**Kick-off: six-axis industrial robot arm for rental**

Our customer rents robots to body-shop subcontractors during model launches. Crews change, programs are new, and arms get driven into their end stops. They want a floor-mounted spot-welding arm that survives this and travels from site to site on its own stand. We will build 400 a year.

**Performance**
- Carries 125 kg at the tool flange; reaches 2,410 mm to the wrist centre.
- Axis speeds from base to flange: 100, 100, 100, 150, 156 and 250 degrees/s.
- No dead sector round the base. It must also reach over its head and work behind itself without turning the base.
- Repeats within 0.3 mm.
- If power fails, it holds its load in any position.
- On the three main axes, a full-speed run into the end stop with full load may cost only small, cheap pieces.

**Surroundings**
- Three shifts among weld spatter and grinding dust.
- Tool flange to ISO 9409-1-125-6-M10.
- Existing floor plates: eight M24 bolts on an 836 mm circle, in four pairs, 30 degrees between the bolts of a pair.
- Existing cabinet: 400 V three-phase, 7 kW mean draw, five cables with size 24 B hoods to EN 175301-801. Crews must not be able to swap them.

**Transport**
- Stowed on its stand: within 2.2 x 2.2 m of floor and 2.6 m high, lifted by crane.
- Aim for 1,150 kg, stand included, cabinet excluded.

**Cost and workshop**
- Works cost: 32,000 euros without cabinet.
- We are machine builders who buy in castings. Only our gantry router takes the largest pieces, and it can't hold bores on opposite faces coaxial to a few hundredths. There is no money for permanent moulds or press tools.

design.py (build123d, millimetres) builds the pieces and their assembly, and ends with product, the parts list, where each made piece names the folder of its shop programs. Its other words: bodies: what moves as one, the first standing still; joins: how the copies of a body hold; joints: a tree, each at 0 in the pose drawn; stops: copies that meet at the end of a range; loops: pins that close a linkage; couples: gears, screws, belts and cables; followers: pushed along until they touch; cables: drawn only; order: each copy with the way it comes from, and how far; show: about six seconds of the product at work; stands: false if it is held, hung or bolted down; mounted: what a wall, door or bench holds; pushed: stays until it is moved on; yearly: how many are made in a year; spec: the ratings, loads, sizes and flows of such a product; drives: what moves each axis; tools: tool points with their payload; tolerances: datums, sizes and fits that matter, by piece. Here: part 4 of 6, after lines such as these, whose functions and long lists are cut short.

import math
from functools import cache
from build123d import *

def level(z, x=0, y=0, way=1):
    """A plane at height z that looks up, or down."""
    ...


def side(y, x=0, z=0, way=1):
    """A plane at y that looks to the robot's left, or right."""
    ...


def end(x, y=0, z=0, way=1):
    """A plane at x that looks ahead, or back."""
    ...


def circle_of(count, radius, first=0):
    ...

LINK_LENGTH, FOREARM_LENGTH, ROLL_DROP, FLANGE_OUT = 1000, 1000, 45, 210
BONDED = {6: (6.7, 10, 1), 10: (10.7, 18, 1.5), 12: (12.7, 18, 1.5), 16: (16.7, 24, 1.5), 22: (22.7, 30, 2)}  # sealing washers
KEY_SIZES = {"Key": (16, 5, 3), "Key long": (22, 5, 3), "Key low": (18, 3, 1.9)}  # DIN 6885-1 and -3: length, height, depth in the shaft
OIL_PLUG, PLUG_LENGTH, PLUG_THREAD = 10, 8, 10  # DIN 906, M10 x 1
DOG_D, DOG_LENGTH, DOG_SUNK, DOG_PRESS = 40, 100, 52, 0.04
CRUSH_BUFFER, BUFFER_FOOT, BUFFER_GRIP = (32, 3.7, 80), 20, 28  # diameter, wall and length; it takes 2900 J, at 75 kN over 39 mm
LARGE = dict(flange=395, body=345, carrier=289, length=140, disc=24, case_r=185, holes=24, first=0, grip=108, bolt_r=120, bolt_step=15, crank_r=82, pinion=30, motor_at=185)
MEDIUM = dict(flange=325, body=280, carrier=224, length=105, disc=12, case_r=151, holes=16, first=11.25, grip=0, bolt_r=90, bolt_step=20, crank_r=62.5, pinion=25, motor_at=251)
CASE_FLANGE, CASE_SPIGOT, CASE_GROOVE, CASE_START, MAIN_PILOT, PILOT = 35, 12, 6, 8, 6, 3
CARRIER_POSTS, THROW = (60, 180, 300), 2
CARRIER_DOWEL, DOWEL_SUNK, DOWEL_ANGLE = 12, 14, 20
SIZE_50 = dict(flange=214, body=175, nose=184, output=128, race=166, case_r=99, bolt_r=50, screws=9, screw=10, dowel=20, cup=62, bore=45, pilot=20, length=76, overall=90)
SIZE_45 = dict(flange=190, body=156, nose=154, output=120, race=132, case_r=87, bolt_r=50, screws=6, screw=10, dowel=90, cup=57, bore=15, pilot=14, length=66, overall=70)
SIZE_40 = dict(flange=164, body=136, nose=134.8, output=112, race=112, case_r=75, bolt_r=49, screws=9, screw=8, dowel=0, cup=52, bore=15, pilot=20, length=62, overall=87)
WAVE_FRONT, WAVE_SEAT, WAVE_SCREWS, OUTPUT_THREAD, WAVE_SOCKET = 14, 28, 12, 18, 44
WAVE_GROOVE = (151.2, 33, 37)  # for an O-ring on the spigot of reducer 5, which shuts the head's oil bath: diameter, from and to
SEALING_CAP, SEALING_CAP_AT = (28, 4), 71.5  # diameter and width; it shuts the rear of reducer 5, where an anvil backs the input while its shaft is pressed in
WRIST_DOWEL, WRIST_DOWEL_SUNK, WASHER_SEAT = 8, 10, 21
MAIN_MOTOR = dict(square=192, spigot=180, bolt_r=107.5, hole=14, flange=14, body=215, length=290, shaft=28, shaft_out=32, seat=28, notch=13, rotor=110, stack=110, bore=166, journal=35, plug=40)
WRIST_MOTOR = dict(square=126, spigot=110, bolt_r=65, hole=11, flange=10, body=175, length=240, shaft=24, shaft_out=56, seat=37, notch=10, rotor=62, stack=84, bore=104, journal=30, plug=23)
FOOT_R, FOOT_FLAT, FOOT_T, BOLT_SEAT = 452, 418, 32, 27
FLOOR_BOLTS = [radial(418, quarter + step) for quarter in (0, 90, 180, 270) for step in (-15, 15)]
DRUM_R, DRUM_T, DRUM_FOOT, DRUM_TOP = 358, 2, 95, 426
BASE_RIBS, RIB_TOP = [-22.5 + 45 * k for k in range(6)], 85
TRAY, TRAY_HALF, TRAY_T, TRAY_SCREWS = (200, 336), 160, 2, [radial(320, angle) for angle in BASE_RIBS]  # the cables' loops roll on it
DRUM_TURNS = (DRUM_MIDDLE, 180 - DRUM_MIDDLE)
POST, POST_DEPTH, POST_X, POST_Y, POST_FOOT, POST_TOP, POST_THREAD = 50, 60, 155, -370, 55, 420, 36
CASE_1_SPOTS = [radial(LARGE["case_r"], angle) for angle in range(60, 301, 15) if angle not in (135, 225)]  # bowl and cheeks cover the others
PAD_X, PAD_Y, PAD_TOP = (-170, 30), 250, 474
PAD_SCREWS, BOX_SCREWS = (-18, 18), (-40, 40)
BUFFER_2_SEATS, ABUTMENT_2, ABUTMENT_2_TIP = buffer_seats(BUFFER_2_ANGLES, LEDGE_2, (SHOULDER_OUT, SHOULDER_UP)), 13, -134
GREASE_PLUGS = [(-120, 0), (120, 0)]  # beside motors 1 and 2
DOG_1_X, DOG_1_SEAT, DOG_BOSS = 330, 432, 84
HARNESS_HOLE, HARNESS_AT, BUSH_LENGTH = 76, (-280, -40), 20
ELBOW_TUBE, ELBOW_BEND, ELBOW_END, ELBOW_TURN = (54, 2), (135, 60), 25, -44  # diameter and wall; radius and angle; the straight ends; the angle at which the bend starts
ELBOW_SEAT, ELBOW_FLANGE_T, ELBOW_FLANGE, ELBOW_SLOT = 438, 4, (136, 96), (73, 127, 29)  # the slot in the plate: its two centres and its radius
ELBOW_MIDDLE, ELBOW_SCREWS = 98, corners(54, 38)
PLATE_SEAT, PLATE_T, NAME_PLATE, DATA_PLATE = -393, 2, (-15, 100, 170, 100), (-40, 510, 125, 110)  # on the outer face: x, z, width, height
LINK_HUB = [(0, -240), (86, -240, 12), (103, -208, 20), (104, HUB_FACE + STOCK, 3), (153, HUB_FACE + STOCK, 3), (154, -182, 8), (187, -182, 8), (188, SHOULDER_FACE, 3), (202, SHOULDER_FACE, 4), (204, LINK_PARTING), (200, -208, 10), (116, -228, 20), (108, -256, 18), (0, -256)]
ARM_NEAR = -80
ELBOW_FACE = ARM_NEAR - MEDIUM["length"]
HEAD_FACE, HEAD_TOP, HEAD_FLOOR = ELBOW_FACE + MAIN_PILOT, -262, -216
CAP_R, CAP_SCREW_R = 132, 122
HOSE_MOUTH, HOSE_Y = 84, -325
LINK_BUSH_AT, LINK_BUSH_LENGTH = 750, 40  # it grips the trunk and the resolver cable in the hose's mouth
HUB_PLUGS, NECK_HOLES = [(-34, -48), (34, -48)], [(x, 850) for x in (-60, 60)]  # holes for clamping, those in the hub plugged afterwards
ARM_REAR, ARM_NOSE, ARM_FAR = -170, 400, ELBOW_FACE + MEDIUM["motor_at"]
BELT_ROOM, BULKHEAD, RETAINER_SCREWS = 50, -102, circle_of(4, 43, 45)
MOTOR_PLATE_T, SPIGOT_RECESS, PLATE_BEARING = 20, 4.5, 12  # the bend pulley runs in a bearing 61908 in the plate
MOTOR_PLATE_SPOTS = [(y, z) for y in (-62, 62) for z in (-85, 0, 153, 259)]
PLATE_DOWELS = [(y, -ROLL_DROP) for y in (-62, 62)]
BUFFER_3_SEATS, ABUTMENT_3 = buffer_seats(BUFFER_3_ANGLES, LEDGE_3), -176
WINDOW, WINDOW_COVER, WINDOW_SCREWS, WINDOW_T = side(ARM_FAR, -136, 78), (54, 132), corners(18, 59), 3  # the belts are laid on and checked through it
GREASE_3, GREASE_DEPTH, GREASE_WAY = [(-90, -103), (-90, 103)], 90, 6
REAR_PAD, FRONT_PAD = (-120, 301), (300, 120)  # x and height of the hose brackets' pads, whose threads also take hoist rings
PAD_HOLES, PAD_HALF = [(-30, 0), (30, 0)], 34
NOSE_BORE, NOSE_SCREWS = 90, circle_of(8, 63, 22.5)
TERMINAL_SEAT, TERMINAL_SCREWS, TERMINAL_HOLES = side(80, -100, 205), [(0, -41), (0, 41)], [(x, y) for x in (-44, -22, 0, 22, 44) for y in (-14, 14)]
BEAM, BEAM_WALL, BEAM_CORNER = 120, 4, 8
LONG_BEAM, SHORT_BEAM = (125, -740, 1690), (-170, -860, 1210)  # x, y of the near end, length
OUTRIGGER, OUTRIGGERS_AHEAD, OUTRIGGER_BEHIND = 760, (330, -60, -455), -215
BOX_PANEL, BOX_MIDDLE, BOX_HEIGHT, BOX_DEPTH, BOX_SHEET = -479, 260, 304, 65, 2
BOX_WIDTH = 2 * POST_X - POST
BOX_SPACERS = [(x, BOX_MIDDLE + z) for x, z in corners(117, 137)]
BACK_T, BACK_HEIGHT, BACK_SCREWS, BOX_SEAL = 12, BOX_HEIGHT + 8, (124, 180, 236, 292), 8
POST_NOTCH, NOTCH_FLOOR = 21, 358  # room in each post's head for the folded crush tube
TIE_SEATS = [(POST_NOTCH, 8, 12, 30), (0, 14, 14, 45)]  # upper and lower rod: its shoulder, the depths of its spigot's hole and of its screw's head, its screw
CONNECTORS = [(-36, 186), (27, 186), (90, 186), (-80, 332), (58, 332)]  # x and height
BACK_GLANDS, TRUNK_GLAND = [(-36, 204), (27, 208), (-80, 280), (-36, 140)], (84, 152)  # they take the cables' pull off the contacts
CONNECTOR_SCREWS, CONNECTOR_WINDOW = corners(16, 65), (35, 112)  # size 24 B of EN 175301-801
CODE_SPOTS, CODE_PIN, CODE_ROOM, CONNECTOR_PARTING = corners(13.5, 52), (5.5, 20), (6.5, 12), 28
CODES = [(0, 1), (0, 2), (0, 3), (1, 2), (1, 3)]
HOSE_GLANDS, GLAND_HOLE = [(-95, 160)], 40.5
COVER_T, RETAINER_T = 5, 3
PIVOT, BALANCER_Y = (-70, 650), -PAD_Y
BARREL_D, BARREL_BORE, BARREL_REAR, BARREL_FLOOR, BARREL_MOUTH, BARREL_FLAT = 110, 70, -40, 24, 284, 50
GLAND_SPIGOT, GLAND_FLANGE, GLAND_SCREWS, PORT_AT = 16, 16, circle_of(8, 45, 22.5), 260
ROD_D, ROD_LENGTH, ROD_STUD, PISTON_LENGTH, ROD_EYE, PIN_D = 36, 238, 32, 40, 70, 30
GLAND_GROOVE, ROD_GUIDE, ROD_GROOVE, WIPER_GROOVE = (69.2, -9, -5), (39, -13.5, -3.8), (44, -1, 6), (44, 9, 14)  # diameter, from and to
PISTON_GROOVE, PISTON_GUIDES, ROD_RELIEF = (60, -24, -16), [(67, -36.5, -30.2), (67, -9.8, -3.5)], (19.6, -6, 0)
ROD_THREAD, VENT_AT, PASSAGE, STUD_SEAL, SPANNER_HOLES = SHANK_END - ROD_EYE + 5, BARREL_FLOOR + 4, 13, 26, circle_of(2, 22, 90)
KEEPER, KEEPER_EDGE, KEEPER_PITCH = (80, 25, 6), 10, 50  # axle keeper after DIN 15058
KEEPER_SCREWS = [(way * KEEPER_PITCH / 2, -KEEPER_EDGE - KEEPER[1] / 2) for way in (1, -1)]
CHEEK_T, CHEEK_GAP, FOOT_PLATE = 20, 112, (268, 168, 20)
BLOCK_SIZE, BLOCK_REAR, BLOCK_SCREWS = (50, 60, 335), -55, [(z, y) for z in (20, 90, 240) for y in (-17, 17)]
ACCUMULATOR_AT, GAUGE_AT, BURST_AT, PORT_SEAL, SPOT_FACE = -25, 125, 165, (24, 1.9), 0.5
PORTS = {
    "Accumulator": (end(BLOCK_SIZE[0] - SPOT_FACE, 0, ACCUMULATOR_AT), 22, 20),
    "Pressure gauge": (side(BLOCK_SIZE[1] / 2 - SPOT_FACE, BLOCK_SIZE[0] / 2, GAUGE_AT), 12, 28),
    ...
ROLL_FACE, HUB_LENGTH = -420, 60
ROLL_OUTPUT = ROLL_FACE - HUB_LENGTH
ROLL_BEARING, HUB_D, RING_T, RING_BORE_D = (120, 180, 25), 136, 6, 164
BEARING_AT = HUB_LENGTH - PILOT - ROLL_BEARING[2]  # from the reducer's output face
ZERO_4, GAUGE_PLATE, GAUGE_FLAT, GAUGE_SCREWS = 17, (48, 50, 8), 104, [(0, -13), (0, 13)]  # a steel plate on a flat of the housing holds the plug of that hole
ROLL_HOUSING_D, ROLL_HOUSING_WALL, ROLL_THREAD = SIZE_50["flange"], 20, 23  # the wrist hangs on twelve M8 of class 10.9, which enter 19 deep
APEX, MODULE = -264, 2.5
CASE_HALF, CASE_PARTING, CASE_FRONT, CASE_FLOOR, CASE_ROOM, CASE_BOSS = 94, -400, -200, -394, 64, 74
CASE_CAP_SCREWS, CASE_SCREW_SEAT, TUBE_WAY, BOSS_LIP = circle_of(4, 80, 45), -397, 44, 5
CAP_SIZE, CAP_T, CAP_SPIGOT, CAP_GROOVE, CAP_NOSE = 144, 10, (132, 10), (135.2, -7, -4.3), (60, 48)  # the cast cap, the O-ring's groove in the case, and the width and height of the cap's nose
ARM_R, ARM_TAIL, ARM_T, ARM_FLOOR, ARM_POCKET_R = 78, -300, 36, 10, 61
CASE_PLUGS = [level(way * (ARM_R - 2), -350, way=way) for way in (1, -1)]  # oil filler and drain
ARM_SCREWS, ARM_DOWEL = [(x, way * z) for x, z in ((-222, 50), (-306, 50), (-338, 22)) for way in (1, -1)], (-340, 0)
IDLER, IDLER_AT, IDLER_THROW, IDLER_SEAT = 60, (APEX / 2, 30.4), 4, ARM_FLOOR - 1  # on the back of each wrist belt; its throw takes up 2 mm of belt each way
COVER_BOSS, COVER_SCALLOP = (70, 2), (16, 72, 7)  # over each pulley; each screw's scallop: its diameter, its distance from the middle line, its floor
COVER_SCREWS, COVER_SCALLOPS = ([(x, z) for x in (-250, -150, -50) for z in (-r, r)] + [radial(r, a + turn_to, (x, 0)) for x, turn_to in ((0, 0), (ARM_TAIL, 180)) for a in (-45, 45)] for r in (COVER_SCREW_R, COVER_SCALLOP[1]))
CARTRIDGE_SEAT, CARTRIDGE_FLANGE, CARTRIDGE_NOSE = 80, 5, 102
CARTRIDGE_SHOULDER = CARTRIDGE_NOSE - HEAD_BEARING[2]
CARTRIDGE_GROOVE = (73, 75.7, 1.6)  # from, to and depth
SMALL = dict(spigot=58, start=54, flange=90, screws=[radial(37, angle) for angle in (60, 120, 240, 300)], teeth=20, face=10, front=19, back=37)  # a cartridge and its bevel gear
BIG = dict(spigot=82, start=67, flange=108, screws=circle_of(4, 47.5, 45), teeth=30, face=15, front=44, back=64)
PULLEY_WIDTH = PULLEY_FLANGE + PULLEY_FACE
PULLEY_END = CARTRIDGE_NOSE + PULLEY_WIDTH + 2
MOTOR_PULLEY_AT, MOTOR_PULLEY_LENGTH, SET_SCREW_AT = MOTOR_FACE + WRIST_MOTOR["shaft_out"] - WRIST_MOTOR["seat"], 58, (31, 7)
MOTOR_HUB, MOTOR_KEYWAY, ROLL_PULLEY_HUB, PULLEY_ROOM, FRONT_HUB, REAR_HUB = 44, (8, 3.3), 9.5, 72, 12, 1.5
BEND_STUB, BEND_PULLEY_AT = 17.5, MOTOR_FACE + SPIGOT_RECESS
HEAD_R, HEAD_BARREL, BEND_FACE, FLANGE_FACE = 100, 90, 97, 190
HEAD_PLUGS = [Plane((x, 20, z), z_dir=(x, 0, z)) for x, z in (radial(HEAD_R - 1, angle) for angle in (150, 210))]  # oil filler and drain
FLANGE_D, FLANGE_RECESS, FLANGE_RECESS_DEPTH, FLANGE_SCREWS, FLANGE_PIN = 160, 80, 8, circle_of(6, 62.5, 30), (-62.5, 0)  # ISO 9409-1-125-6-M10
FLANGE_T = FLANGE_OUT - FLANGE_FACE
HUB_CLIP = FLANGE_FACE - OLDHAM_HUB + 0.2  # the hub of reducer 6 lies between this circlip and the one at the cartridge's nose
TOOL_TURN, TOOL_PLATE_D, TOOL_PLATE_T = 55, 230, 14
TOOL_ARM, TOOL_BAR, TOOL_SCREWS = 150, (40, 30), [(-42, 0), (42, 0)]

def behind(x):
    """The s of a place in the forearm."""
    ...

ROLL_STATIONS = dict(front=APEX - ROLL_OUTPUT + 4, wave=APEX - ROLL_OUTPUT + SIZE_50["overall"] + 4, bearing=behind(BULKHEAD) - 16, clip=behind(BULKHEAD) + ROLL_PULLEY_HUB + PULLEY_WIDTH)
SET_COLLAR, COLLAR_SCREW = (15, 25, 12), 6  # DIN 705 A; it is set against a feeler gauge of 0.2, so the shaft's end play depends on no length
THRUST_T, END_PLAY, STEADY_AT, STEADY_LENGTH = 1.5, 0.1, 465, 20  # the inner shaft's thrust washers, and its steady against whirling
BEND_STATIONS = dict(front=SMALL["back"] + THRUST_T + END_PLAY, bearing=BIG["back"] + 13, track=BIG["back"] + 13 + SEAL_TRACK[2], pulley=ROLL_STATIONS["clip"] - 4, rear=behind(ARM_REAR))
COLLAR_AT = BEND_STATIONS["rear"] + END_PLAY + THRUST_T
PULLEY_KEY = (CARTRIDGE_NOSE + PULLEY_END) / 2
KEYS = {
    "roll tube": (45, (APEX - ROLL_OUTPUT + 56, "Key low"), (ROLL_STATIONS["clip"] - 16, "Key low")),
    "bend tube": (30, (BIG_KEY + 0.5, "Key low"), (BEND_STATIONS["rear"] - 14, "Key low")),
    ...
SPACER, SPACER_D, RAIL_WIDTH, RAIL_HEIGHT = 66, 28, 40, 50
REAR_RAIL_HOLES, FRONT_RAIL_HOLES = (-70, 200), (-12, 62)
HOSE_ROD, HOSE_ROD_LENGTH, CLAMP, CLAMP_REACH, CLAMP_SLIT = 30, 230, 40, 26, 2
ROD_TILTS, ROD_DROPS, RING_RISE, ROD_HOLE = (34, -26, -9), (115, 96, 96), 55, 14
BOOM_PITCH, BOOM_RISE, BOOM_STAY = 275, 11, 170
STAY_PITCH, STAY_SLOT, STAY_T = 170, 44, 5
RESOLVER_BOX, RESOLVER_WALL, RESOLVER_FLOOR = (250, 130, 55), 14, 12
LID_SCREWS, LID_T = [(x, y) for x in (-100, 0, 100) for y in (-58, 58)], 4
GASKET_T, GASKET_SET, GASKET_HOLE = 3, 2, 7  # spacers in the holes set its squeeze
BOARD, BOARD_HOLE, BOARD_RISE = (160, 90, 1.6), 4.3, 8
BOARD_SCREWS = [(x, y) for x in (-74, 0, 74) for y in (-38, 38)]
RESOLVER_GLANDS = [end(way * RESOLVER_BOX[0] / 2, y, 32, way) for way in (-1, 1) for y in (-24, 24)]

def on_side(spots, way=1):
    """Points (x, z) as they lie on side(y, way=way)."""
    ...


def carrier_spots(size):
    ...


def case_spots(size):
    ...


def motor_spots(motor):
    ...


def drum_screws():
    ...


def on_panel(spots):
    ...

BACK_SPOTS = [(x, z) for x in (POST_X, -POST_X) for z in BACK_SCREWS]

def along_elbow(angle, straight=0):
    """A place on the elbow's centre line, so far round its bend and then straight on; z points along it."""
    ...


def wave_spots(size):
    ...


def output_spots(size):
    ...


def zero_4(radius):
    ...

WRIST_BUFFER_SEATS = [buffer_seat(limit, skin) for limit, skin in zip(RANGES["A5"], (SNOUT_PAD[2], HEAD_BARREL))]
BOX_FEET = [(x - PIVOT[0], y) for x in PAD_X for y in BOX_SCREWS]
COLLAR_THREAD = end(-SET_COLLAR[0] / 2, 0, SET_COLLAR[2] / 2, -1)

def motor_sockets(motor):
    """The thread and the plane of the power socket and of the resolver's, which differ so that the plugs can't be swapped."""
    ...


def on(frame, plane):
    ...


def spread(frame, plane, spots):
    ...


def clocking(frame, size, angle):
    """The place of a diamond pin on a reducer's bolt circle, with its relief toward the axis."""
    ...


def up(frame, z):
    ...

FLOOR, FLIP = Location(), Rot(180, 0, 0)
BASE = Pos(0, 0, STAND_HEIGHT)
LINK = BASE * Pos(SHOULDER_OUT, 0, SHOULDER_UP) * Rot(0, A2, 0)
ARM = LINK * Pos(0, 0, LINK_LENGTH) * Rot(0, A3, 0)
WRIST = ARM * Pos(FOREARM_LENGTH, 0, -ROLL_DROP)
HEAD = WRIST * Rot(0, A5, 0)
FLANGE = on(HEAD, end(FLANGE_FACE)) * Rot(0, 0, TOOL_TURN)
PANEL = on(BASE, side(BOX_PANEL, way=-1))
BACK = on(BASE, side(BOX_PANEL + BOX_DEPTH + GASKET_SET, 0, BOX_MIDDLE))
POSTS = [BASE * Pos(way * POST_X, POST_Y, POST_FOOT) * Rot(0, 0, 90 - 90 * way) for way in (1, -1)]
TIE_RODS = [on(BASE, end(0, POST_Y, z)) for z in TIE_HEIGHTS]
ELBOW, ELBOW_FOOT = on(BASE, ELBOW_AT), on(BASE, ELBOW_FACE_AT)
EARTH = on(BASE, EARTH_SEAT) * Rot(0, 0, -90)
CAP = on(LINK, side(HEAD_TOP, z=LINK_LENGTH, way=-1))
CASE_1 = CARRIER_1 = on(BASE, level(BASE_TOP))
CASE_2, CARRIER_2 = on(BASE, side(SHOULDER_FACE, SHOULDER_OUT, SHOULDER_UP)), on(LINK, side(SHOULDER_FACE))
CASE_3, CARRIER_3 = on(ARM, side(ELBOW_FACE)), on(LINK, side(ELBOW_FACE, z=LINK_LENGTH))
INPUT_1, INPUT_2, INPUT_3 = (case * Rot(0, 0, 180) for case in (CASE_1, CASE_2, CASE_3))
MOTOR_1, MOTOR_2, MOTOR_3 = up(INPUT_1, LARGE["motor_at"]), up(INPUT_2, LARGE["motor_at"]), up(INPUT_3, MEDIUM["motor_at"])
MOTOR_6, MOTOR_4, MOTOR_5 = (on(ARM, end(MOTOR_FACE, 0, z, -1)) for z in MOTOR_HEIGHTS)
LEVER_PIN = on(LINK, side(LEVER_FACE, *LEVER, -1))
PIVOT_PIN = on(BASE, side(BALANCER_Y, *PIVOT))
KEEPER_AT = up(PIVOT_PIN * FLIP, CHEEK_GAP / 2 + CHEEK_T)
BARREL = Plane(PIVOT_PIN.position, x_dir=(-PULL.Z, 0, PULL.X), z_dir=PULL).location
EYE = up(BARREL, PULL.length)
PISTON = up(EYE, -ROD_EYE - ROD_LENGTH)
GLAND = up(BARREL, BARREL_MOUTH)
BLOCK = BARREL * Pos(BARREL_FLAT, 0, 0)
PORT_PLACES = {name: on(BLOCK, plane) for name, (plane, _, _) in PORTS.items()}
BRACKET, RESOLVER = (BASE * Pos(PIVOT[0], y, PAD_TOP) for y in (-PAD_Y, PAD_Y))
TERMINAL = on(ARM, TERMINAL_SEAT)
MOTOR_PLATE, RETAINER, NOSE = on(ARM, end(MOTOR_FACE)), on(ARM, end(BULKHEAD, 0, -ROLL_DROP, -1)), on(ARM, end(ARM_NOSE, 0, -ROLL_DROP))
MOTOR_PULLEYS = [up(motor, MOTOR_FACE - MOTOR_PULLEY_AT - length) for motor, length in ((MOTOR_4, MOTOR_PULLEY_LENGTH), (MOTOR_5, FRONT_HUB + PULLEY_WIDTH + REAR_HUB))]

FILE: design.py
BELT_PLANES = [(BULKHEAD - ROLL_PULLEY_HUB + MOTOR_PULLEY_AT + MOTOR_PULLEY_LENGTH - PULLEY_WIDTH) / 2, (BEND_PULLEY_AT + BEND_STUB + MOTOR_PULLEY_AT + REAR_HUB + PULLEY_WIDTH) / 2]
ARM_BELTS = [on(ARM, Plane((x, 0, -ROLL_DROP), x_dir=(0, 0, 1), z_dir=(1, 0, 0))) for x in BELT_PLANES]
ROLL_HUB = on(WRIST, end(ROLL_OUTPUT))
GAUGE_SEAT = on(ROLL_HUB, zero_4(GAUGE_FLAT))
REDUCER_4, REDUCER_6 = on(WRIST, end(ROLL_OUTPUT, way=-1)), on(HEAD, end(FLANGE_FACE, way=-1))
OUTPUT_5, CASE_5 = (on(frame, side(BEND_FACE, way=-1)) for frame in (WRIST, HEAD))
LEFT_ARM, RIGHT_ARM = (on(WRIST, side(way * CASE_HALF, way=way)) for way in (1, -1))
LEFT_CARTRIDGE, RIGHT_CARTRIDGE = (on(WRIST, side(0, APEX, way=way)) for way in (1, -1))
SIDE_CARTRIDGE, FRONT_CARTRIDGE = on(HEAD, side(0, way=-1)), on(HEAD, end(0))
ROLL = on(WRIST, end(APEX, way=-1))
BEND_PULLEY = up(ROLL, behind(BEND_PULLEY_AT)) * FLIP
BEND_CROSS = LEFT_CARTRIDGE * Rot(0, 0, 180 / BIG["teeth"])
FLANGE_CROSS, HEAD_CROSS = (frame * Rot(0, 0, 180 / SMALL["teeth"]) for frame in (RIGHT_CARTRIDGE, SIDE_CARTRIDGE))
BEND_INPUT = on(WRIST, side(0))
CASE_CAP = on(WRIST, end(CASE_FRONT))
IDLERS = {name: arm * Pos(*IDLER_AT, IDLER_SEAT) for name, arm in (("left", LEFT_ARM), ("right", RIGHT_ARM))}

REAR, FRONT = (ARM * Pos(x, 0, z + SPACER) for x, z in (REAR_PAD, FRONT_PAD))
RAIL_HOLES = [on(rail_at, side(-RAIL_WIDTH / 2, x, RAIL_HEIGHT / 2, -1)) for rail_at, holes in ((REAR, REAR_RAIL_HOLES), (FRONT, FRONT_RAIL_HOLES)) for x in holes]
BOOM = RAIL_HOLES[3] * Rot(0, 0, BOOM_RISE)
BOOM_END = BOOM * Pos(BOOM_PITCH, 0, 0) * Rot(0, 0, -BOOM_RISE)


def clamp_at(hole, tilt, out, way):
    """A clamp on a hole, to its outer or inner side, with the rod ahead of the screw or behind it."""
    return hole * Rot(0, 0, -tilt) * Pos(way * CLAMP_REACH, 0, out * CLAMP / 2) * Rot(-90, 0, 90 + 90 * way)


CLAMPS = [clamp_at(RAIL_HOLES[0], ROD_TILTS[0], 1, -1), clamp_at(RAIL_HOLES[1], ROD_TILTS[1], 1, 1), clamp_at(BOOM_END, ROD_TILTS[2], -1, 1)]
HOSE_RODS = [up(clamp, -drop) for clamp, drop in zip(CLAMPS, ROD_DROPS)]
CLAMPS.append(up(CLAMPS[1], RING_RISE) * Rot(0, 0, -90))
ROD_HOLES = [on(rod, side(-HOSE_ROD / 2, 0, ROD_HOLE, -1)) for rod in HOSE_RODS[1:2]] + [on(rod, side(HOSE_ROD / 2, 0, ROD_HOLE)) for rod in HOSE_RODS[2:]]
STAY_HOLES = [RAIL_HOLES[2], BOOM * Pos(BOOM_STAY, 0, 0) * FLIP]
STAYS = [Plane(hole.position, x_dir=up(far, STAY_T).position - hole.position, z_dir=Plane(hole).z_dir).location for hole, far in zip(STAY_HOLES, ROD_HOLES)]
CLAMP_SCREWS = [on(clamp, side(way * CLAMP / 2, CLAMP_REACH, way=way)) for clamp, way in zip(CLAMPS, (-1, 1, -1, 1))]
HOSE_RING_AT = on(CLAMPS[3], side(-CLAMP / 2, CLAMP_REACH, way=-1))


def cycloid_case(kind, size, place):
    return {f"{kind} reducer {part}": [place] for part in ("case", "pin ring", "seal")} | {f"{kind} reducer main bearing": [up(place, z) for z in (28, 53 + 2 * size["disc"])],
                                                                                              f"{kind} case O-ring": [up(place, size["length"] + CASE_GROOVE)]}


def cycloid_carrier(kind, size, place):
    return {f"{kind} reducer carrier": [place], f"{kind} reducer crank": spread(place, Plane.XY, circle_of(3, size["crank_r"])),
            f"{kind} reducer disc": [place * Pos(THROW, 0, 40), place * Pos(-THROW, 0, 41 + size["disc"])], "Carrier dowel": [clocking(place, size, DOWEL_ANGLE)]}


def wave_parts(kind, place, *parts):
    return {f"{kind} reducer {part}": [place] for part in parts}


WAVE_CASE, WAVE_OUTPUT, WAVE_INPUT = ("circular spline", "cross rollers", "seal", "rear bearing"), ("output", "flexspline", "input bearing"), ("wave generator", "wave bearing")


def motor_parts(kind, motor, place):
    return {f"{kind} motor {part}": [place] for part in ("housing", "cap", "stator", "windings", "seal", "brake", "resolver")} | {f"{kind} motor bearing": [up(place, z) for z in (10, motor["body"] - 20)]}


def plugs(motor, place, power):
    return {name: [on(place, plane)] for name, (_, plane) in zip((power, "Resolver plug"), motor_sockets(motor))}


def keys(shaft, place):
    diameter, *seats = KEYS[shaft]
    return {kind: [place * Pos(diameter / 2 - KEY_SIZES[kind][2], 0, z) for z, other in seats if other == kind] for _, kind in seats}


def cartridge_bearings(size, place):
    return [up(place, size["start"]), up(place, CARTRIDGE_NOSE - 11)]


def cross_shaft(shaft, size, place, clip_at=PULLEY_END):
    return {shaft.capitalize(): [place], f"Bevel gear {size['teeth']}": [place], **keys(shaft, place), "Circlip 15": [up(place, size["front"]) * FLIP, up(place, clip_at)], "Inner ring 6202": cartridge_bearings(size, place)}


LOCKED = ((5, 12), (6, 10), (6, 12), (6, 16), (8, 20), (8, 40), (8, 140), (10, 25))  # they turn with a rotor, or clamp less than their diameter


def screws(size, length, places, kind="Screw"):
    return {f"{kind} M{size}x{length}" + " thread lock" * ((size, length) in LOCKED): places}


def buttons(size, length, places):
    return screws(size, length, places, "Button screw")


def crush_buffers(frame, seats):
    return {"Crush buffer": [on(frame, seat) * end(-BUFFER_FOOT / 2, 0, BUFFER_GRIP / 2).location * Rot(0, 0, 90) for seat in seats]} | screws(8, 45, [up(on(frame, seat), BUFFER_GRIP) for seat in seats])


def coding_pins(connector, code):
    return [connector * Pos(*spot, CONNECTOR_PARTING) * (FLOOR if corner in code else FLIP) * Pos(0, 0, -CODE_ROOM[1]) for corner, spot in enumerate(CODE_SPOTS)]


def rod_ends(rod, out):
    """Both ends of a tie rod, so far into the posts; z points to its middle."""
    return [up(rod * turn_to, BOX_WIDTH / 2 + out) * FLIP for turn_to in (FLOOR, FLIP)]


def washed(size, length, seats, thickness):
    return {f"Washer M{size}": seats} | screws(size, length, [up(seat, thickness) for seat in seats])


def sealed(size, length, seats, kind="Screw"):
    """Screws with a bonded washer under the head, which keeps oil or grease out of their holes."""
    return {f"Sealing washer M{size}": seats} | screws(size, length, [up(seat, BONDED[size][2]) for seat in seats], kind)


def grease_plugs(seats):
    return sealed(10, 16, seats, "Button screw")


# Each fitting: the body that carries it, and its pieces with their places
FITTED = {
    "stand": ("frame", {"Long beam": [on(FLOOR, side(LONG_BEAM[1], LONG_BEAM[0], BEAM / 2))], "Short beam": [on(FLOOR, side(SHORT_BEAM[1], SHORT_BEAM[0], BEAM / 2))], "Stand ring": [up(FLOOR, BEAM)],
                        "Outrigger": [on(FLOOR, end(LONG_BEAM[0] + BEAM / 2, y, BEAM / 2)) for y in OUTRIGGERS_AHEAD] + [on(FLOOR, end(SHORT_BEAM[0] - BEAM / 2, OUTRIGGER_BEHIND, BEAM / 2, -1))]}),
    "base": ("frame", {"Base": [BASE], "Washer M24": spread(BASE, level(BOLT_SEAT), FLOOR_BOLTS), "Floor bolt": spread(BASE, level(BOLT_SEAT + 4), FLOOR_BOLTS)}),
    "earth": ("frame", {"Earth lug": [EARTH], "Washer M8": [up(EARTH, 1.5)]} | screws(8, 12, [up(EARTH, 3.1)])),
    "posts": ("frame", {"Post": POSTS} | screws(20, 65, [up(post, 22 - POST_FOOT) * FLIP for post in POSTS])),
    "tie rods": ("frame", {"Upper tie rod": TIE_RODS[:1], "Tie rod": TIE_RODS[1:], "Crush tube": rod_ends(TIE_RODS[0], POST_NOTCH)}),
    **{f"{name} rod screws": ("frame", screws(12, length, [place * FLIP for place in rod_ends(rod, POST - head)])) for name, rod, (_, _, head, length) in zip(("upper", "lower"), TIE_RODS, TIE_SEATS)},
    "back plate": ("frame", {"Back plate": [BACK], "Cable gland": spread(BACK, level(BACK_T), on_panel(BACK_GLANDS)), "Trunk gland": spread(BACK, level(BACK_T), on_panel([TRUNK_GLAND])), "Trunk lock nut": spread(BACK, level(-5), on_panel([TRUNK_GLAND])),
                             "Standoff": [place * FLIP for place in spread(BACK, Plane.XY, on_panel(BOX_SPACERS))], "Box gasket": [up(BACK, -GASKET_T)]}
                   | screws(16, 40, [place * FLIP for place in spread(BACK, Plane.XY, on_panel(BACK_SPOTS))])),
    "connector box": ("frame", {"Connector box": [on(BASE, side(BOX_PANEL, 0, BOX_MIDDLE))]} | screws(6, 12, spread(PANEL, Plane.XY, BOX_SPACERS))),
    "tray": ("frame", {"Cable tray": [up(BASE, RIB_TOP)]} | buttons(6, 10, spread(BASE, level(RIB_TOP + TRAY_T), TRAY_SCREWS))),

    "trailing stop": ("trailing stop", {"Trailing stop": [TIE_RODS[1]]}),
    "connectors": ("frame", {"Connector socket": spread(PANEL, Plane.XY, CONNECTORS), "Connector hood": spread(PANEL, Plane.XY, CONNECTORS), "Hose gland": spread(PANEL, Plane.XY, HOSE_GLANDS), "Lock nut": spread(PANEL, level(-BOX_SHEET - 5), HOSE_GLANDS),
                             "Coding pin": [place for at, code in zip(spread(PANEL, Plane.XY, CONNECTORS), CODES) for place in coding_pins(at, code)],
                             "Clinch nut": [place for at in spread(PANEL, Plane.XY, CONNECTORS) for place in spread(at, level(-BOX_SHEET, way=-1), CONNECTOR_SCREWS)]}
                   | screws(4, 8, [place for at in spread(PANEL, Plane.XY, CONNECTORS) for place in spread(at, level(4), CONNECTOR_SCREWS)])),
    "drum": ("frame", {"Drum shell": [BASE * Rot(0, 0, angle) for angle in DRUM_TURNS]} | buttons(6, 10, [on(BASE, plane.offset(DRUM_T)) for plane in drum_screws()])),
    "carrier 1": ("frame", cycloid_carrier("Large", LARGE, CARRIER_1) | screws(16, 140, spread(CARRIER_1, level(LARGE["grip"]), carrier_spots(LARGE)))),
    "case 1": ("column", cycloid_case("Large", LARGE, CASE_1) | screws(12, 70, spread(CASE_1, level(LARGE["motor_at"]), CASE_1_SPOTS))),
    "column": ("column", {"Column": [BASE], "Stop dog": [on(BASE, level(DOG_1_SEAT + DOG_SUNK, DOG_1_X, way=-1))], "Harness bush": [on(BASE, level(ELBOW_SEAT, *HARNESS_AT))]}),
    "elbow": ("column", {"Trunk elbow": [ELBOW], "Elbow flange": [ELBOW_FOOT], "Trunk bush": [ELBOW * along_elbow(0, -ELBOW_END) * FLIP * Pos(0, 0, -BUSH_LENGTH), ELBOW * along_elbow(ELBOW_BEND[1], ELBOW_END - BUSH_LENGTH)]}
              | screws(6, 10, spread(ELBOW_FOOT, level(ELBOW_FLANGE_T), ELBOW_SCREWS))),
    "buffers 2": ("column", crush_buffers(BASE, BUFFER_2_SEATS)),
    "grease plugs": ("column", grease_plugs([place for motor in (MOTOR_1, MOTOR_2) for place in spread(motor, Plane.XY, GREASE_PLUGS)])),
    "case 2": ("column", cycloid_case("Large", LARGE, CASE_2) | screws(12, 70, spread(CASE_2, level(LARGE["motor_at"]), case_spots(LARGE)))),
    "carrier 2": ("link", cycloid_carrier("Large", LARGE, CARRIER_2) | screws(16, 140, spread(CARRIER_2, level(LARGE["grip"]), carrier_spots(LARGE)))),
    "link": ("link", {"Link": [LINK], "Lever bush": [LEVER_PIN], "Link bush": [on(LINK, level(LINK_BUSH_AT, 0, HOSE_Y))]} | {name: [on(LINK, side(PLATE_SEAT, x, z, -1))] for name, (x, z, _, _) in (("Name plate", NAME_PLATE), ("Data plate", DATA_PLATE))}
             | buttons(10, 16, [on(LINK, side(LINK_HUB[-1][1], x, z, -1)) for x, z in HUB_PLUGS])),
    "link cap": ("link", {"Link cap": [CAP]} | screws(6, 16, spread(CAP, level(COVER_T), circle_of(6, CAP_SCREW_R)))),
    "carrier 3": ("link", cycloid_carrier("Medium", MEDIUM, CARRIER_3) | washed(16, 60, spread(CARRIER_3, level(HEAD_FLOOR - ELBOW_FACE, way=-1), carrier_spots(MEDIUM)), 3)),
    "case 3": ("forearm", cycloid_case("Medium", MEDIUM, CASE_3) | screws(12, 55, spread(CASE_3, level(MEDIUM["length"] - CASE_FLANGE, way=-1), case_spots(MEDIUM)))),
    **{f"motor {axis}": (body, motor_parts("Main", MAIN_MOTOR, place) | plugs(MAIN_MOTOR, place, "Power plug") | screws(12, 30, spread(place, level(MAIN_MOTOR["flange"]), motor_spots(MAIN_MOTOR))))
       for axis, body, place in ((1, "column", MOTOR_1), (2, "column", MOTOR_2), (3, "forearm", MOTOR_3))},
    **{f"rotor {axis}": (f"rotor {axis}", {"Main motor rotor": [up(place, size["motor_at"])], f"{kind} reducer input gear": [place]} | screws(8, length, [up(place, size["length"] - 12.5) * FLIP]))
       for axis, kind, size, place, length in ((1, "Large", LARGE, INPUT_1, 40), (2, "Large", LARGE, INPUT_2, 40), (3, "Medium", MEDIUM, INPUT_3, 140))},
    "bracket": ("column", {"Bracket foot": [BRACKET], "Bracket cheek": [up(PIVOT_PIN, y) * FLIP for y in (-CHEEK_GAP / 2, CHEEK_GAP / 2 + CHEEK_T)], "Pivot pin": [PIVOT_PIN]}
                | screws(16, 40, spread(BRACKET, level(FOOT_PLATE[2]), [(x - PIVOT[0], y) for x in PAD_X for y in PAD_SCREWS]))),
    "keeper": ("column", {"Pin keeper": [KEEPER_AT]} | screws(8, 20, spread(KEEPER_AT, level(KEEPER[2]), KEEPER_SCREWS))),
    "barrel": ("barrel", {"Barrel": [BARREL], "Bush": [up(PIVOT_PIN * turn_to, 20) for turn_to in (FLOOR, FLIP)], "Breather": [on(BARREL, end(-BARREL_D / 2, 0, VENT_AT, -1))], "Gland": [GLAND], "Gland O-ring": [up(GLAND, sum(GLAND_GROOVE[1:]) / 2)]}
               | {name: [up(GLAND, seat[1] + 0.1)] for name, seat in (("Rod guide ring", ROD_GUIDE), ("Rod seal", ROD_GROOVE), ("Wiper", WIPER_GROOVE))} | screws(8, 30, spread(GLAND, level(GLAND_FLANGE), GLAND_SCREWS))),
    "valve block": ("barrel", {"Valve block": [BLOCK], "Port O-ring": [on(BLOCK, end(PORT_SEAL[1] / 2, 0, PORT_AT))]} | screws(6, 50, spread(BLOCK, end(BLOCK_SIZE[0] - 10), [(y, z) for z, y in BLOCK_SCREWS]))),
    **{name: ("barrel", {f"Sealing washer M{size}": [PORT_PLACES[name]], name: [up(PORT_PLACES[name], BONDED[size][2])]}) for name, (_, size, _) in PORTS.items()},
    "piston rod": ("piston rod", {"Piston rod": [PISTON], "Piston": [PISTON], "Piston seal": [up(PISTON, PISTON_GROOVE[1] + 0.1)], "Piston guide ring": [up(PISTON, seat[1] + 0.1) for seat in PISTON_GUIDES],
                                  "Stud O-ring": [up(PISTON, ROD_RELIEF[1] / 2)], "Rod end": [EYE], "Rod end nut": [up(EYE, -ROD_EYE)]}),
    "lever pin": ("link", {"Lever pin": [LEVER_PIN], "Rod end ball": [EYE]} | screws(12, 90, [up(LEVER_PIN, 28)])),
    "resolver box": ("column", {"Resolver box": [RESOLVER], "Cable gland": [on(RESOLVER, plane) for plane in RESOLVER_GLANDS], "Board spacer": spread(RESOLVER, level(RESOLVER_FLOOR), BOARD_SCREWS), "Resolver board": [up(RESOLVER, RESOLVER_FLOOR + BOARD_RISE)],
                                "Sealing washer M6": spread(RESOLVER, level(RESOLVER_FLOOR), BOX_FEET)}
                     | screws(6, 25, spread(RESOLVER, level(RESOLVER_FLOOR + 1), BOX_FEET)) | screws(4, 16, spread(RESOLVER, level(RESOLVER_FLOOR + BOARD_RISE + BOARD[2]), BOARD_SCREWS))),
    "resolver lid": ("column", {"Lid gasket": [up(RESOLVER, RESOLVER_BOX[2])], "Gasket spacer": spread(RESOLVER, level(RESOLVER_BOX[2]), LID_SCREWS), "Resolver lid": [up(RESOLVER, RESOLVER_BOX[2] + GASKET_SET)]}
                     | screws(4, 16, spread(RESOLVER, level(RESOLVER_BOX[2] + GASKET_SET + LID_T), LID_SCREWS))),
    "buffers 3": ("forearm", crush_buffers(ARM, BUFFER_3_SEATS)),
    "grease plugs 3": ("forearm", grease_plugs(spread(ARM, side(ARM_FAR), on_side(GREASE_3)))),
    "window": ("forearm", {"Window cover": [on(ARM, WINDOW)]} | screws(5, 12, spread(ARM, WINDOW.offset(WINDOW_T), WINDOW_SCREWS))),
    "forearm": ("forearm", {"Forearm": [ARM], "Input seal": [on(ARM, side(ARM_NEAR + 26, way=-1))], "Terminal box": [TERMINAL]}
                | screws(6, 16, spread(TERMINAL, level(4), TERMINAL_SCREWS))),
    "retainer": ("forearm", {"Outer ring 6009": [up(ROLL, ROLL_STATIONS["bearing"])], "Bearing retainer": [RETAINER]} | screws(5, 12, spread(RETAINER, level(RETAINER_T), RETAINER_SCREWS))),
    "motor plate": ("forearm", {"Motor plate": [MOTOR_PLATE], "Outer ring 61908": [BEND_PULLEY], "Arm dowel": [MOTOR_PLATE * Pos(*PLATE_DOWELS[0], MOTOR_PLATE_T - WRIST_DOWEL_SUNK)], "Diamond dowel": [MOTOR_PLATE * Pos(*PLATE_DOWELS[1], MOTOR_PLATE_T) * FLIP],
                                "Roll belt": ARM_BELTS[:1], "Bend belt": ARM_BELTS[1:]}
                    | screws(8, 25, [MOTOR_PLATE * Pos(y, z, 9) * FLIP for y, z in MOTOR_PLATE_SPOTS])),
    **{f"motor {axis}": ("forearm", motor_parts("Wrist", WRIST_MOTOR, place) | plugs(WRIST_MOTOR, place, "Motor plug") | washed(8, 25, spread(place, level(WRIST_MOTOR["flange"]), motor_spots(WRIST_MOTOR)), 1.6))
       for axis, place in ((4, MOTOR_4), (5, MOTOR_5), (6, MOTOR_6))},
    **{f"rotor {axis}": (f"rotor {axis}", {"Wrist motor rotor": [place], kind: [wheel], "Set screw thread lock": [on(wheel, end(-MOTOR_HUB / 2, 0, z, -1))]})
       for axis, place, kind, wheel, z in zip((4, 5), (MOTOR_4, MOTOR_5), ("Motor pulley", "Short motor pulley"), MOTOR_PULLEYS, SET_SCREW_AT)},
    "rotor 6": ("inner shaft", {"Wrist motor hollow rotor": [MOTOR_6]}),
    "roll housing": ("forearm", {"Roll housing": [NOSE]} | screws(12, 40, spread(NOSE, level(ROLL_HOUSING_WALL), NOSE_SCREWS))),
    "case 4": ("forearm", wave_parts("Roll", REDUCER_4, *WAVE_CASE) | screws(8, 110, spread(ROLL_HUB, level(HUB_LENGTH - PILOT + RING_T), wave_spots(SIZE_50)))),
    "roll bearing": ("forearm", {"Roll bearing housing": [ROLL_HUB], "Outer ring of the roll bearing": [up(ROLL_HUB, BEARING_AT)], "Roll bearing ring": [up(ROLL_HUB, HUB_LENGTH - PILOT)]}),
    "gauge plate": ("forearm", {"Gauge plate": [GAUGE_SEAT], "Oil plug": [up(GAUGE_SEAT, PLUG_LENGTH + 1)]} | screws(5, 16, spread(GAUGE_SEAT, level(GAUGE_PLATE[2]), GAUGE_SCREWS))),
    "roll hub": ("fork", {"Roll hub": [ROLL_HUB], "Inner ring of the roll bearing": [up(ROLL_HUB, BEARING_AT)], "Diamond dowel": [clocking(ROLL_HUB, SIZE_50, -SIZE_50["dowel"]) * face for face in (FLIP, Pos(0, 0, HUB_LENGTH))]}),
    "input 4": ("roll tube", wave_parts("Roll", REDUCER_4, *WAVE_INPUT)),
    "output 4": ("fork", wave_parts("Roll", REDUCER_4, *WAVE_OUTPUT) | sealed(10, 100, spread(WRIST, end(CASE_SCREW_SEAT), output_spots(SIZE_50)))),
    "roll tube": ("roll tube", {"Roll tube": [ROLL], "Inner ring 6009": [up(ROLL, ROLL_STATIONS["bearing"])], **keys("roll tube", ROLL), "Roll pulley": [up(ROLL, ROLL_STATIONS["clip"]) * FLIP], "Circlip 45": [up(ROLL, ROLL_STATIONS["clip"])]}),
    "bend tube": ("bend tube", {"Bend tube": [ROLL], "Needle bearing": [up(ROLL, BEND_STATIONS["front"])], "Seal track": [up(ROLL, BEND_STATIONS["bearing"])], "Inner ring 6006": [up(ROLL, BIG["back"])], **keys("bend tube", ROLL),
                                "Steady bush": [up(ROLL, STEADY_AT)], "Bevel gear 30 bored": [ROLL], "Bend pulley": [BEND_PULLEY], "Inner ring 61908": [BEND_PULLEY], "Circlip 30": [up(ROLL, BIG["front"]) * FLIP]}),
    "inner shaft": ("inner shaft", {"Inner shaft": [ROLL], "Bevel gear 20": [ROLL], **keys("inner shaft", ROLL), "Circlip 15": [up(ROLL, SMALL["front"]) * FLIP], "Set collar": [up(ROLL, COLLAR_AT)],
                                    "Thrust washer": [up(ROLL, BEND_STATIONS["front"] - END_PLAY) * FLIP, up(ROLL, COLLAR_AT - THRUST_T)], "Collar screw thread lock": [on(up(ROLL, COLLAR_AT), COLLAR_THREAD.offset(COLLAR_SCREW))]}),
    "gear case": ("fork", {"Gear case": [WRIST], "Outer ring 6006": [up(ROLL, BIG["back"])], "Circlip 55": [up(ROLL, BIG["back"]) * FLIP], "Tube seal": [up(ROLL, BEND_STATIONS["bearing"] + 2)], "Oil plug": [on(WRIST, plane) for plane in CASE_PLUGS],
                           "Gear case cap": [CASE_CAP], "O-ring 132": [up(CASE_CAP, sum(CAP_GROOVE[1:]) / 2)], "Buffer": [on(CASE_CAP, seat) for seat in WRIST_BUFFER_SEATS]} | screws(6, 25, spread(CASE_CAP, level(CAP_T), CASE_CAP_SCREWS))),
    **{f"{name} cartridge": (body, {kind: [place], "Outer ring 6202": cartridge_bearings(size, place), "Shaft seal": [up(place, size["start"] + 13)], f"O-ring {size['spigot'] - 4}": [up(place, sum(CARTRIDGE_GROOVE[:2]) / 2)]}
                             | screws(6, 16, spread(place, level(CARTRIDGE_SEAT + CARTRIDGE_FLANGE), size["screws"])))
       for name, body, kind, size, place in (("left", "fork", "Large cartridge", BIG, LEFT_CARTRIDGE), ("right", "fork", "Small cartridge", SMALL, RIGHT_CARTRIDGE),
                                             ("side", "head", "Small cartridge", SMALL, SIDE_CARTRIDGE), ("front", "head", "Small cartridge", SMALL, FRONT_CARTRIDGE))},
    "bend cross shaft": ("bend cross shaft", cross_shaft("large cross shaft", BIG, BEND_CROSS) | {"Wrist pulley": [up(BEND_CROSS, PULLEY_END) * FLIP]}),
    "flange cross shaft": ("flange cross shaft", cross_shaft("small cross shaft", SMALL, FLANGE_CROSS) | {"Wrist pulley": [up(FLANGE_CROSS, PULLEY_END) * FLIP]}),
    "head cross shaft": ("head cross shaft", cross_shaft("small cross shaft", SMALL, HEAD_CROSS) | {"Wrist pulley": [up(HEAD_CROSS, CARTRIDGE_NOSE)]}),
    "flange input shaft": ("flange input shaft", cross_shaft("flange input shaft", SMALL, FRONT_CARTRIDGE, CARTRIDGE_NOSE)),
    "bend input shaft": ("bend input shaft", {"Bend input shaft": [BEND_INPUT], **keys("bend input shaft", BEND_INPUT), "Wrist pulley": [up(BEND_INPUT, CARTRIDGE_NOSE)], "Circlip 15": [up(BEND_INPUT, PULLEY_END)]}),
    **{f"{name} arm": ("fork", {f"{name.capitalize()} arm": [place], "Arm dowel": [place * Pos(*ARM_DOWEL, -12)], "Wrist belt": [place * Pos(APEX, 0, PULLEY_KEY - CASE_HALF)], "Belt cover": [up(place, ARM_T)]}
                       | screws(10, 25, spread(place, level(ARM_FLOOR - 1), ARM_SCREWS)) | screws(5, 16, spread(place, level(ARM_T + COVER_SCALLOP[2]), COVER_SCREWS))) for name, place in (("left", LEFT_ARM), ("right", RIGHT_ARM))},
    **{f"{name} idler hub": ("fork", {"Idler hub": [place]} | screws(6, 30, [place * Pos(-IDLER_THROW, 0, 22)])) for name, place in IDLERS.items()},
    **{f"{name} idler": (f"{name} idler", {"Idler roller": [place]}) for name, place in IDLERS.items()},
    "trunnion": ("fork", {"Outer ring 16010": [up(SIDE_CARTRIDGE, CARTRIDGE_SHOULDER)]}),
    "head": ("head", {"Swing head": [HEAD], "Inner ring 16010": [up(SIDE_CARTRIDGE, CARTRIDGE_SHOULDER)], "Oil plug": [on(HEAD, plane) for plane in HEAD_PLUGS]}),
    "case 5": ("head", wave_parts("Bend", CASE_5, *WAVE_CASE) | {"O-ring 150": [up(CASE_5, sum(WAVE_GROOVE[1:]) / 2)], "Sealing cap": [up(CASE_5, SEALING_CAP_AT)]} | screws(8, 30, spread(CASE_5, level(WAVE_FRONT, way=-1), wave_spots(SIZE_45)))),
    "input 5": ("bend input shaft", wave_parts("Bend", OUTPUT_5, *WAVE_INPUT)),
    "output 5": ("fork", wave_parts("Bend", OUTPUT_5, *WAVE_OUTPUT) | {"Diamond dowel": [clocking(OUTPUT_5, SIZE_45, SIZE_45["dowel"])]} | washed(10, 25, spread(LEFT_ARM, level(ARM_FLOOR - 1), output_spots(SIZE_45)), 2)),
    "case 6": ("head", wave_parts("Flange", REDUCER_6, *WAVE_CASE[:-1], "rear seal") | screws(8, 30, spread(REDUCER_6, level(WAVE_FRONT, way=-1), wave_spots(SIZE_40)))),
    "input 6": ("flange input shaft", wave_parts("Flange", REDUCER_6, *WAVE_INPUT, "hub", "coupling disc") | {"Circlip 15": [up(FRONT_CARTRIDGE, HUB_CLIP)]}),
    "output 6": ("flange", wave_parts("Flange", FLANGE * FLIP, *WAVE_OUTPUT[:-1], "input seal") | screws(8, 25, spread(FLANGE, level(FLANGE_T - 9), output_spots(SIZE_40)))),
    "tool flange": ("flange", {"Tool flange": [FLANGE], "Flange dowel": [FLANGE * Pos(*FLANGE_PIN, FLANGE_T - 11)], "Tool plate": [up(FLANGE, FLANGE_T)]} | screws(10, 30, spread(FLANGE, level(FLANGE_T + TOOL_PLATE_T), FLANGE_SCREWS))),
    "tool bracket": ("flange", {"Tool arm": [up(FLANGE, FLANGE_T + TOOL_PLATE_T)], "Tool tube": [FLANGE * Pos((TOOL_ARM + TOOL_BAR[0]) / 2, 0, FLANGE_T + TOOL_PLATE_T)]}
                     | screws(10, 30, spread(FLANGE, level(FLANGE_T + TOOL_PLATE_T + TOOL_BAR[1] - 11), TOOL_SCREWS))),
    "rails": ("forearm", {"Rail spacer": [at * Pos(x, 0, -SPACER) for at in (REAR, FRONT) for x, _ in PAD_HOLES], "Rear rail": [REAR], "Front rail": [FRONT]}
              | screws(10, 120, [at * Pos(x, 0, RAIL_HEIGHT - 11) for at in (REAR, FRONT) for x, _ in PAD_HOLES])),
    "boom": ("forearm", {"Boom": [BOOM]} | screws(10, 60, [up(BOOM, CLAMP)])),
    "clamps": ("forearm", {"Rod clamp": CLAMPS, "Hose rod": HOSE_RODS, "Hose ring": [HOSE_RING_AT]} | screws(10, 60, CLAMP_SCREWS)),
    "stays": ("forearm", {"Stay": STAYS} | screws(10, 25, [up(hole, STAY_T) for hole in STAY_HOLES + ROD_HOLES])),
}


def places(piece):
    return [place for _, pieces in FITTED.values() for place in pieces.get(piece, [])]


PLACE, COPIES, BODIES = {}, {}, {}
for fitting, (body, pieces) in FITTED.items():
    for piece, spots in pieces.items():
        first = sum(copy.rpartition("-")[0] == piece for copy in PLACE) + 1
        COPIES[fitting, piece] = [f"{piece}-{first + k}" for k in range(len(spots))]
        PLACE.update(zip(COPIES[fitting, piece], spots))
        BODIES.setdefault(body, []).extend(COPIES[fitting, piece])


def copies(fitting, *words):
    """The copies of a fitting whose names hold one of the words."""
    return [copy for (name, piece), found in COPIES.items() if name == fitting and any(word in piece for word in words) for copy in found]


def one(fitting, piece, count=1):
    return COPIES[fitting, piece][count - 1]


def point(frame, x=0, y=0, z=0):
    return [round(value, 3) for value in (frame * Pos(x, y, z)).position]


def heading(frame, x=0, y=0, z=1):
    return [round(value, 6) for value in (frame * Pos(x, y, z)).position - frame.position]


# Order of assembly; directions are those of the first copy's own axes

BACKWARD, SIDEWAYS = (0, 0, -1), (1, 0, 0)


def put(names, travel, along=(0, 0, 1), **words):
    names = [names] if isinstance(names, str) else names
    return {"put": names, "from": heading(PLACE[names[0]], *along), "travel": travel, **words}


def put_each(names, travel, along=(0, 0, 1)):
    """One step for each direction that the copies come from."""
    ways = {}
    for name in names:
        ways.setdefault(tuple(round(value, 3) + 0 for value in heading(PLACE[name], *along)), []).append(name)
    return [put(found, travel, along) for found in ways.values()]


def tighten(fitting, size="M", sunk=0):
    found = copies(fitting, f"Screw {size}", f"Button screw {size}")
    return put_each(found, int(found[0].rpartition("-")[0].split("x")[1].split()[0]) + sunk + 6)


def start(*names):
    return {"put": [name for some in names for name in ([some] if isinstance(some, str) else some)]}


def group(name, *steps):
    return {"group": name, "steps": [step for some in steps for step in (some if isinstance(some, list) else [some])]}


def fit(name, frame, *moves):
    return {"put": [f"@{name}"], "path": [heading(frame, *move) for move in moves]}


def loop_on(name):
    return {"put": [name], "in_place": "wound"}


def motor_copies(axis):
    return copies(f"motor {axis}", " motor ") + copies(f"rotor {axis}", "rotor")


def wave_copies(axis):
    return [copy for part in ("case", "input", "output") for copy in copies(f"{part} {axis}", "reducer")]


def cycloid_copies(axis):
    return copies(f"carrier {axis}", "reducer") + copies(f"case {axis}", "reducer")


def fit_main_motor(axis, place, travel):
    name, rotor = f"motor {axis}", f"rotor {axis}"
    return [group(name, start(motor_copies(axis)), put(copies(rotor, "input gear"), 30, BACKWARD), tighten(rotor)), fit(name, place, (0, 0, travel)), *tighten(name), put(copies(name, "plug"), 16)]


def fit_wrist_motor(axis, place, pulley_from=None):
    name, rotor = f"motor {axis}", f"rotor {axis}"
    steps = [put(motor_copies(axis), 60)]
    if pulley_from:
        steps = [group(name, start(motor_copies(axis)), put(copies(rotor, "pulley"), 42, pulley_from), put(copies(rotor, "Set screw"), 14)), fit(name, place, (0, 0, 85))]
    return [*steps, put(copies(name, "Washer"), 10), *tighten(name), put(copies(name, "plug"), 16)]


def fit_cartridge(name, shaft, place):
    """Bearings, shaft and bevel gear are set up on the bench. Each bearing is pressed on by its inner ring, with an anvil under the shaft's gear end."""
    name = f"{name} cartridge"
    inner, outer = ([one(name, "Outer ring 6202", k), one(shaft, "Inner ring 6202", k)] for k in (1, 2))
    return [group(name, start(copies(name, "cartridge")), put(copies(name, "seal"), 26, BACKWARD), put(copies(name, "O-ring"), 26, BACKWARD),
                  group(shaft, start(copies(shaft, "shaft")), put(inner, 140)), fit(shaft, place, (0, 0, -140)), put(outer, 100),
                  *[put(one(shaft, "Circlip 15", 2), 90)] * (shaft == "flange input shaft"), put(copies(shaft, "Key"), 6, SIDEWAYS), put(copies(shaft, "Bevel"), 30, BACKWARD), put(one(shaft, "Circlip 15"), 6)),
            fit(name, place, (0, 0, 190)), *tighten(name)]


def fit_pulley(shaft, along):
    return [put(copies(shaft, "pulley"), 34, along), put(copies(shaft, "Circlip")[-1], 6)]


def close_arm(name):
    arm, hub = f"{name} arm", f"{name} idler hub"
    return [loop_on(one(arm, "Wrist belt")), put(copies(hub, "hub") + copies(f"{name} idler", "roller"), 32), *tighten(hub), put(copies(arm, "cover"), 20), *tighten(arm, "M5")]

def fit_buffers(name):
    return [put(copies(name, "buffer"), 100, SIDEWAYS), *tighten(name, sunk=40)]


def fit_floor(word, travel):
    """The last two go in under the back plate."""
    found = copies("base", word)
    return [put(found[:-2], travel), {"put": found[-2:], "path": [[0, 0, travel], [0, -100, 0]]}]


def fit_port(name):
    return [put(copies(name, "washer"), 10), put(f"{name}-1", 16)]


def fit_clamp(count):
    clamp, bolt = one("clamps", "Rod clamp", count), one("clamps", "Screw M10x60", count)
    return [{**put(bolt, 20), "put": [clamp]}, put(bolt, 66)]


ORDER = [
    start("Long beam-1", "Short beam-1"), *put_each(copies("stand", "Outrigger"), 30), put("Stand ring-1", 40),
    group("back plate", start("Back plate-1"), put(copies("back plate", "gland"), 20), put("Trunk lock nut-1", 10, BACKWARD), put(copies("back plate", "Standoff"), 14), put("Box gasket-1", 70, BACKWARD)),
    group("stop frame", start("Trailing stop-1"), put(copies("tie rods", "rod"), 190), put_each(copies("tie rods", "Crush"), 84, BACKWARD), put_each(copies("posts", "Post"), 36, SIDEWAYS),
          tighten("upper rod screws"), tighten("lower rod screws"), fit("back plate", BACK, (0, 0, -60)), tighten("back plate")),
    group("base", start("Base-1"), fit("stop frame", BASE, (0, 0, 40)), tighten("posts")), fit("base", BASE, (0, 0, 60)), *fit_floor("Washer", 10), *fit_floor("bolt", 56),
    put("Earth lug-1", 10), put(copies("earth", "Washer"), 10), *tighten("earth"), put("Cable tray-1", 210), *tighten("tray"),
    group("connector box", start("Connector box-1"), put(copies("connectors", "Clinch"), BOX_DEPTH + 10), put(copies("connectors", "socket", "hood", "Coding"), 30), tighten("connectors"), put("Hose gland-1", 20), put("Lock nut-1", BOX_DEPTH + 10, BACKWARD)),
    fit("connector box", PANEL, (0, 0, 80)), *tighten("connector box"),
    put(copies("carrier 1", "dowel"), 20), put(cycloid_copies(1), 40), *tighten("carrier 1"), put(copies("case 1", "O-ring"), 14),
    group("elbow", start("Elbow flange-1"), put("Trunk elbow-1", 100, (-0.6, 0, -0.8)), put_each(copies("elbow", "bush"), 24)),
    group("column", start("Column-1"), put("Stop dog-1", 60), put("Harness bush-1", 30), fit("elbow", ELBOW_FOOT, (0, 0, 80)), tighten("elbow"), fit_buffers("buffers 2"), put_each(copies("grease plugs", "washer"), 10), tighten("grease plugs")),
    fit("column", BASE, (0, 0, 120)), *tighten("case 1"),
    *fit_main_motor(1, MOTOR_1, 75), *put_each(copies("drum", "shell"), 120, SIDEWAYS), *tighten("drum"),
    group("link", start("Link-1"), put("Lever bush-1", 64), put("Link bush-1", 120), put(copies("link", "plate"), 10), tighten("link", "M10"), put(copies("carrier 2", "dowel") + copies("carrier 3", "dowel"), 20), put(cycloid_copies(2), 110), tighten("carrier 2"), put(copies("case 2", "O-ring"), 14)),
    fit("link", CASE_2, (0, 0, -160)), *tighten("case 2"),
    *fit_main_motor(2, MOTOR_2, 230),
    group("bracket", start("Bracket foot-1"), put(copies("bracket", "cheek"), 30, (0, 1, 0))), fit("bracket", BRACKET, (0, 0, 30)), *tighten("bracket"),
    group("gland", start("Gland-1"), put("Gland O-ring-1", 20, BACKWARD), put("Rod seal-1", 20), put("Wiper-1", 10), put("Rod guide ring-1", 16, BACKWARD)),
    group("rod end", start("Rod end-1", "Rod end ball-1"), put("Rod end nut-1", 56, BACKWARD)),
    group("piston rod", start("Piston rod-1"), put("Stud O-ring-1", 36, BACKWARD), put("Piston-1", 38, BACKWARD), put("Piston seal-1", 30, BACKWARD), put("Piston guide ring-1", 14, BACKWARD), put("Piston guide ring-2", 14),
          fit("gland", BARREL, (0, 0, 130)), fit("rod end", BARREL, (0, 0, 46))),
    group("valve block", start("Valve block-1"), put("Port O-ring-1", 6, BACKWARD)),
    group("balancer", start("Barrel-1"), put_each(copies("barrel", "Bush"), 40), put("Breather-1", 12), fit("piston rod", BARREL, (0, 0, 210)), tighten("barrel"),
          fit("valve block", BARREL, (20, 0, 0)), tighten("valve block"), *(fit_port(name) for name in PORTS if name != "Pressure gauge")),
    fit("balancer", BARREL, (-30, 0, 0), (0, 0, -380)), put("Pivot pin-1", 170, BACKWARD), put("Pin keeper-1", 20, (0, -1, 0)), *tighten("keeper"),
    put("Lever pin-1", 76), *tighten("lever pin"), *fit_port("Pressure gauge"),
    group("bend tube", start("Bend tube-1"), put("Steady bush-1", STEADY_AT, BACKWARD), put("Needle bearing-1", 20, BACKWARD), put("Seal track-1", 60, BACKWARD), put(one("bend tube", "Key low", 2), 6, SIDEWAYS)),
    group("inner shaft", start("Inner shaft-1"), put(one("inner shaft", "Key"), 6, SIDEWAYS), put(copies("inner shaft", "Bevel"), 26, BACKWARD), put(one("inner shaft", "Circlip 15"), 6),
          put("Thrust washer-1", 920, BACKWARD)),
    group("reducer 5", start(wave_copies(5)), put("O-ring 150-1", 20), group("bend input", start("Bend input shaft-1"), put(copies("bend input shaft", "Key"), 6, SIDEWAYS)), fit("bend input", BEND_INPUT, (0, 0, 50)), put("Sealing cap-1", 8)),
    group("left arm", start("Left arm-1"), put(copies("output 5", "dowel"), 14)),
    group("tool flange", start("Tool flange-1"), put("Flange dowel-1", 16)),
    group("head", start("Swing head-1"), put_each(copies("head", "plug"), 12), fit_cartridge("front", "flange input shaft", FRONT_CARTRIDGE), fit_cartridge("side", "head cross shaft", SIDE_CARTRIDGE), put(["Inner ring 16010-1", "Outer ring 16010-1"], 42),
          fit("reducer 5", BEND_INPUT, (0, 0, 70)), tighten("case 5"), put(wave_copies(6), 90, BACKWARD), tighten("case 6"), put(copies("input 6", "Circlip"), 24), fit("tool flange", FLANGE, (0, 0, 20)), tighten("output 6"), fit("left arm", LEFT_ARM, (0, 0, 50)), put(copies("output 5", "Washer"), 30), tighten("output 5")),
    group("gear case cap", start("Gear case cap-1"), put_each(copies("gear case", "Buffer"), 24)),
    group("roll hub", start("Roll hub-1"), put_each(copies("roll hub", "dowel"), 14)),
    group("roll bearing", start("Roll bearing housing-1"), put(copies("roll hub", "Inner ring") + copies("roll bearing", "Outer ring"), 30), fit("roll hub", ROLL_HUB, (0, 0, -90)), put("Roll bearing ring-1", 10), put("Gauge plate-1", 10), tighten("gauge plate"), put(copies("gauge plate", "plug"), 12)),
    group("gear case", start("Gear case-1"), put_each(copies("left arm", "dowel") + copies("right arm", "dowel"), 16), put_each(copies("gear case", "plug"), 12),
          put("Tube seal-1", 160, BACKWARD), put(["Inner ring 6006-1", "Outer ring 6006-1"], 150, BACKWARD), put("Circlip 55-1", 140)),
    group("tool", start("Tool arm-1"), put("Tool tube-1", 20, SIDEWAYS), put("Tool plate-1", 20, BACKWARD), tighten("tool bracket")),
    group("roll tube", start("Roll tube-1"), put(["Inner ring 6009-1", "Outer ring 6009-1"], 60), put(copies("roll tube", "Key"), 6, SIDEWAYS)),
    group("motor plate", start("Motor plate-1"), put(["Inner ring 61908-1", "Outer ring 61908-1"], 20, BACKWARD), put("Bend pulley-1", 20)),
    group("reducer 3", start(cycloid_copies(3)), put(copies("case 3", "O-ring"), 14)),
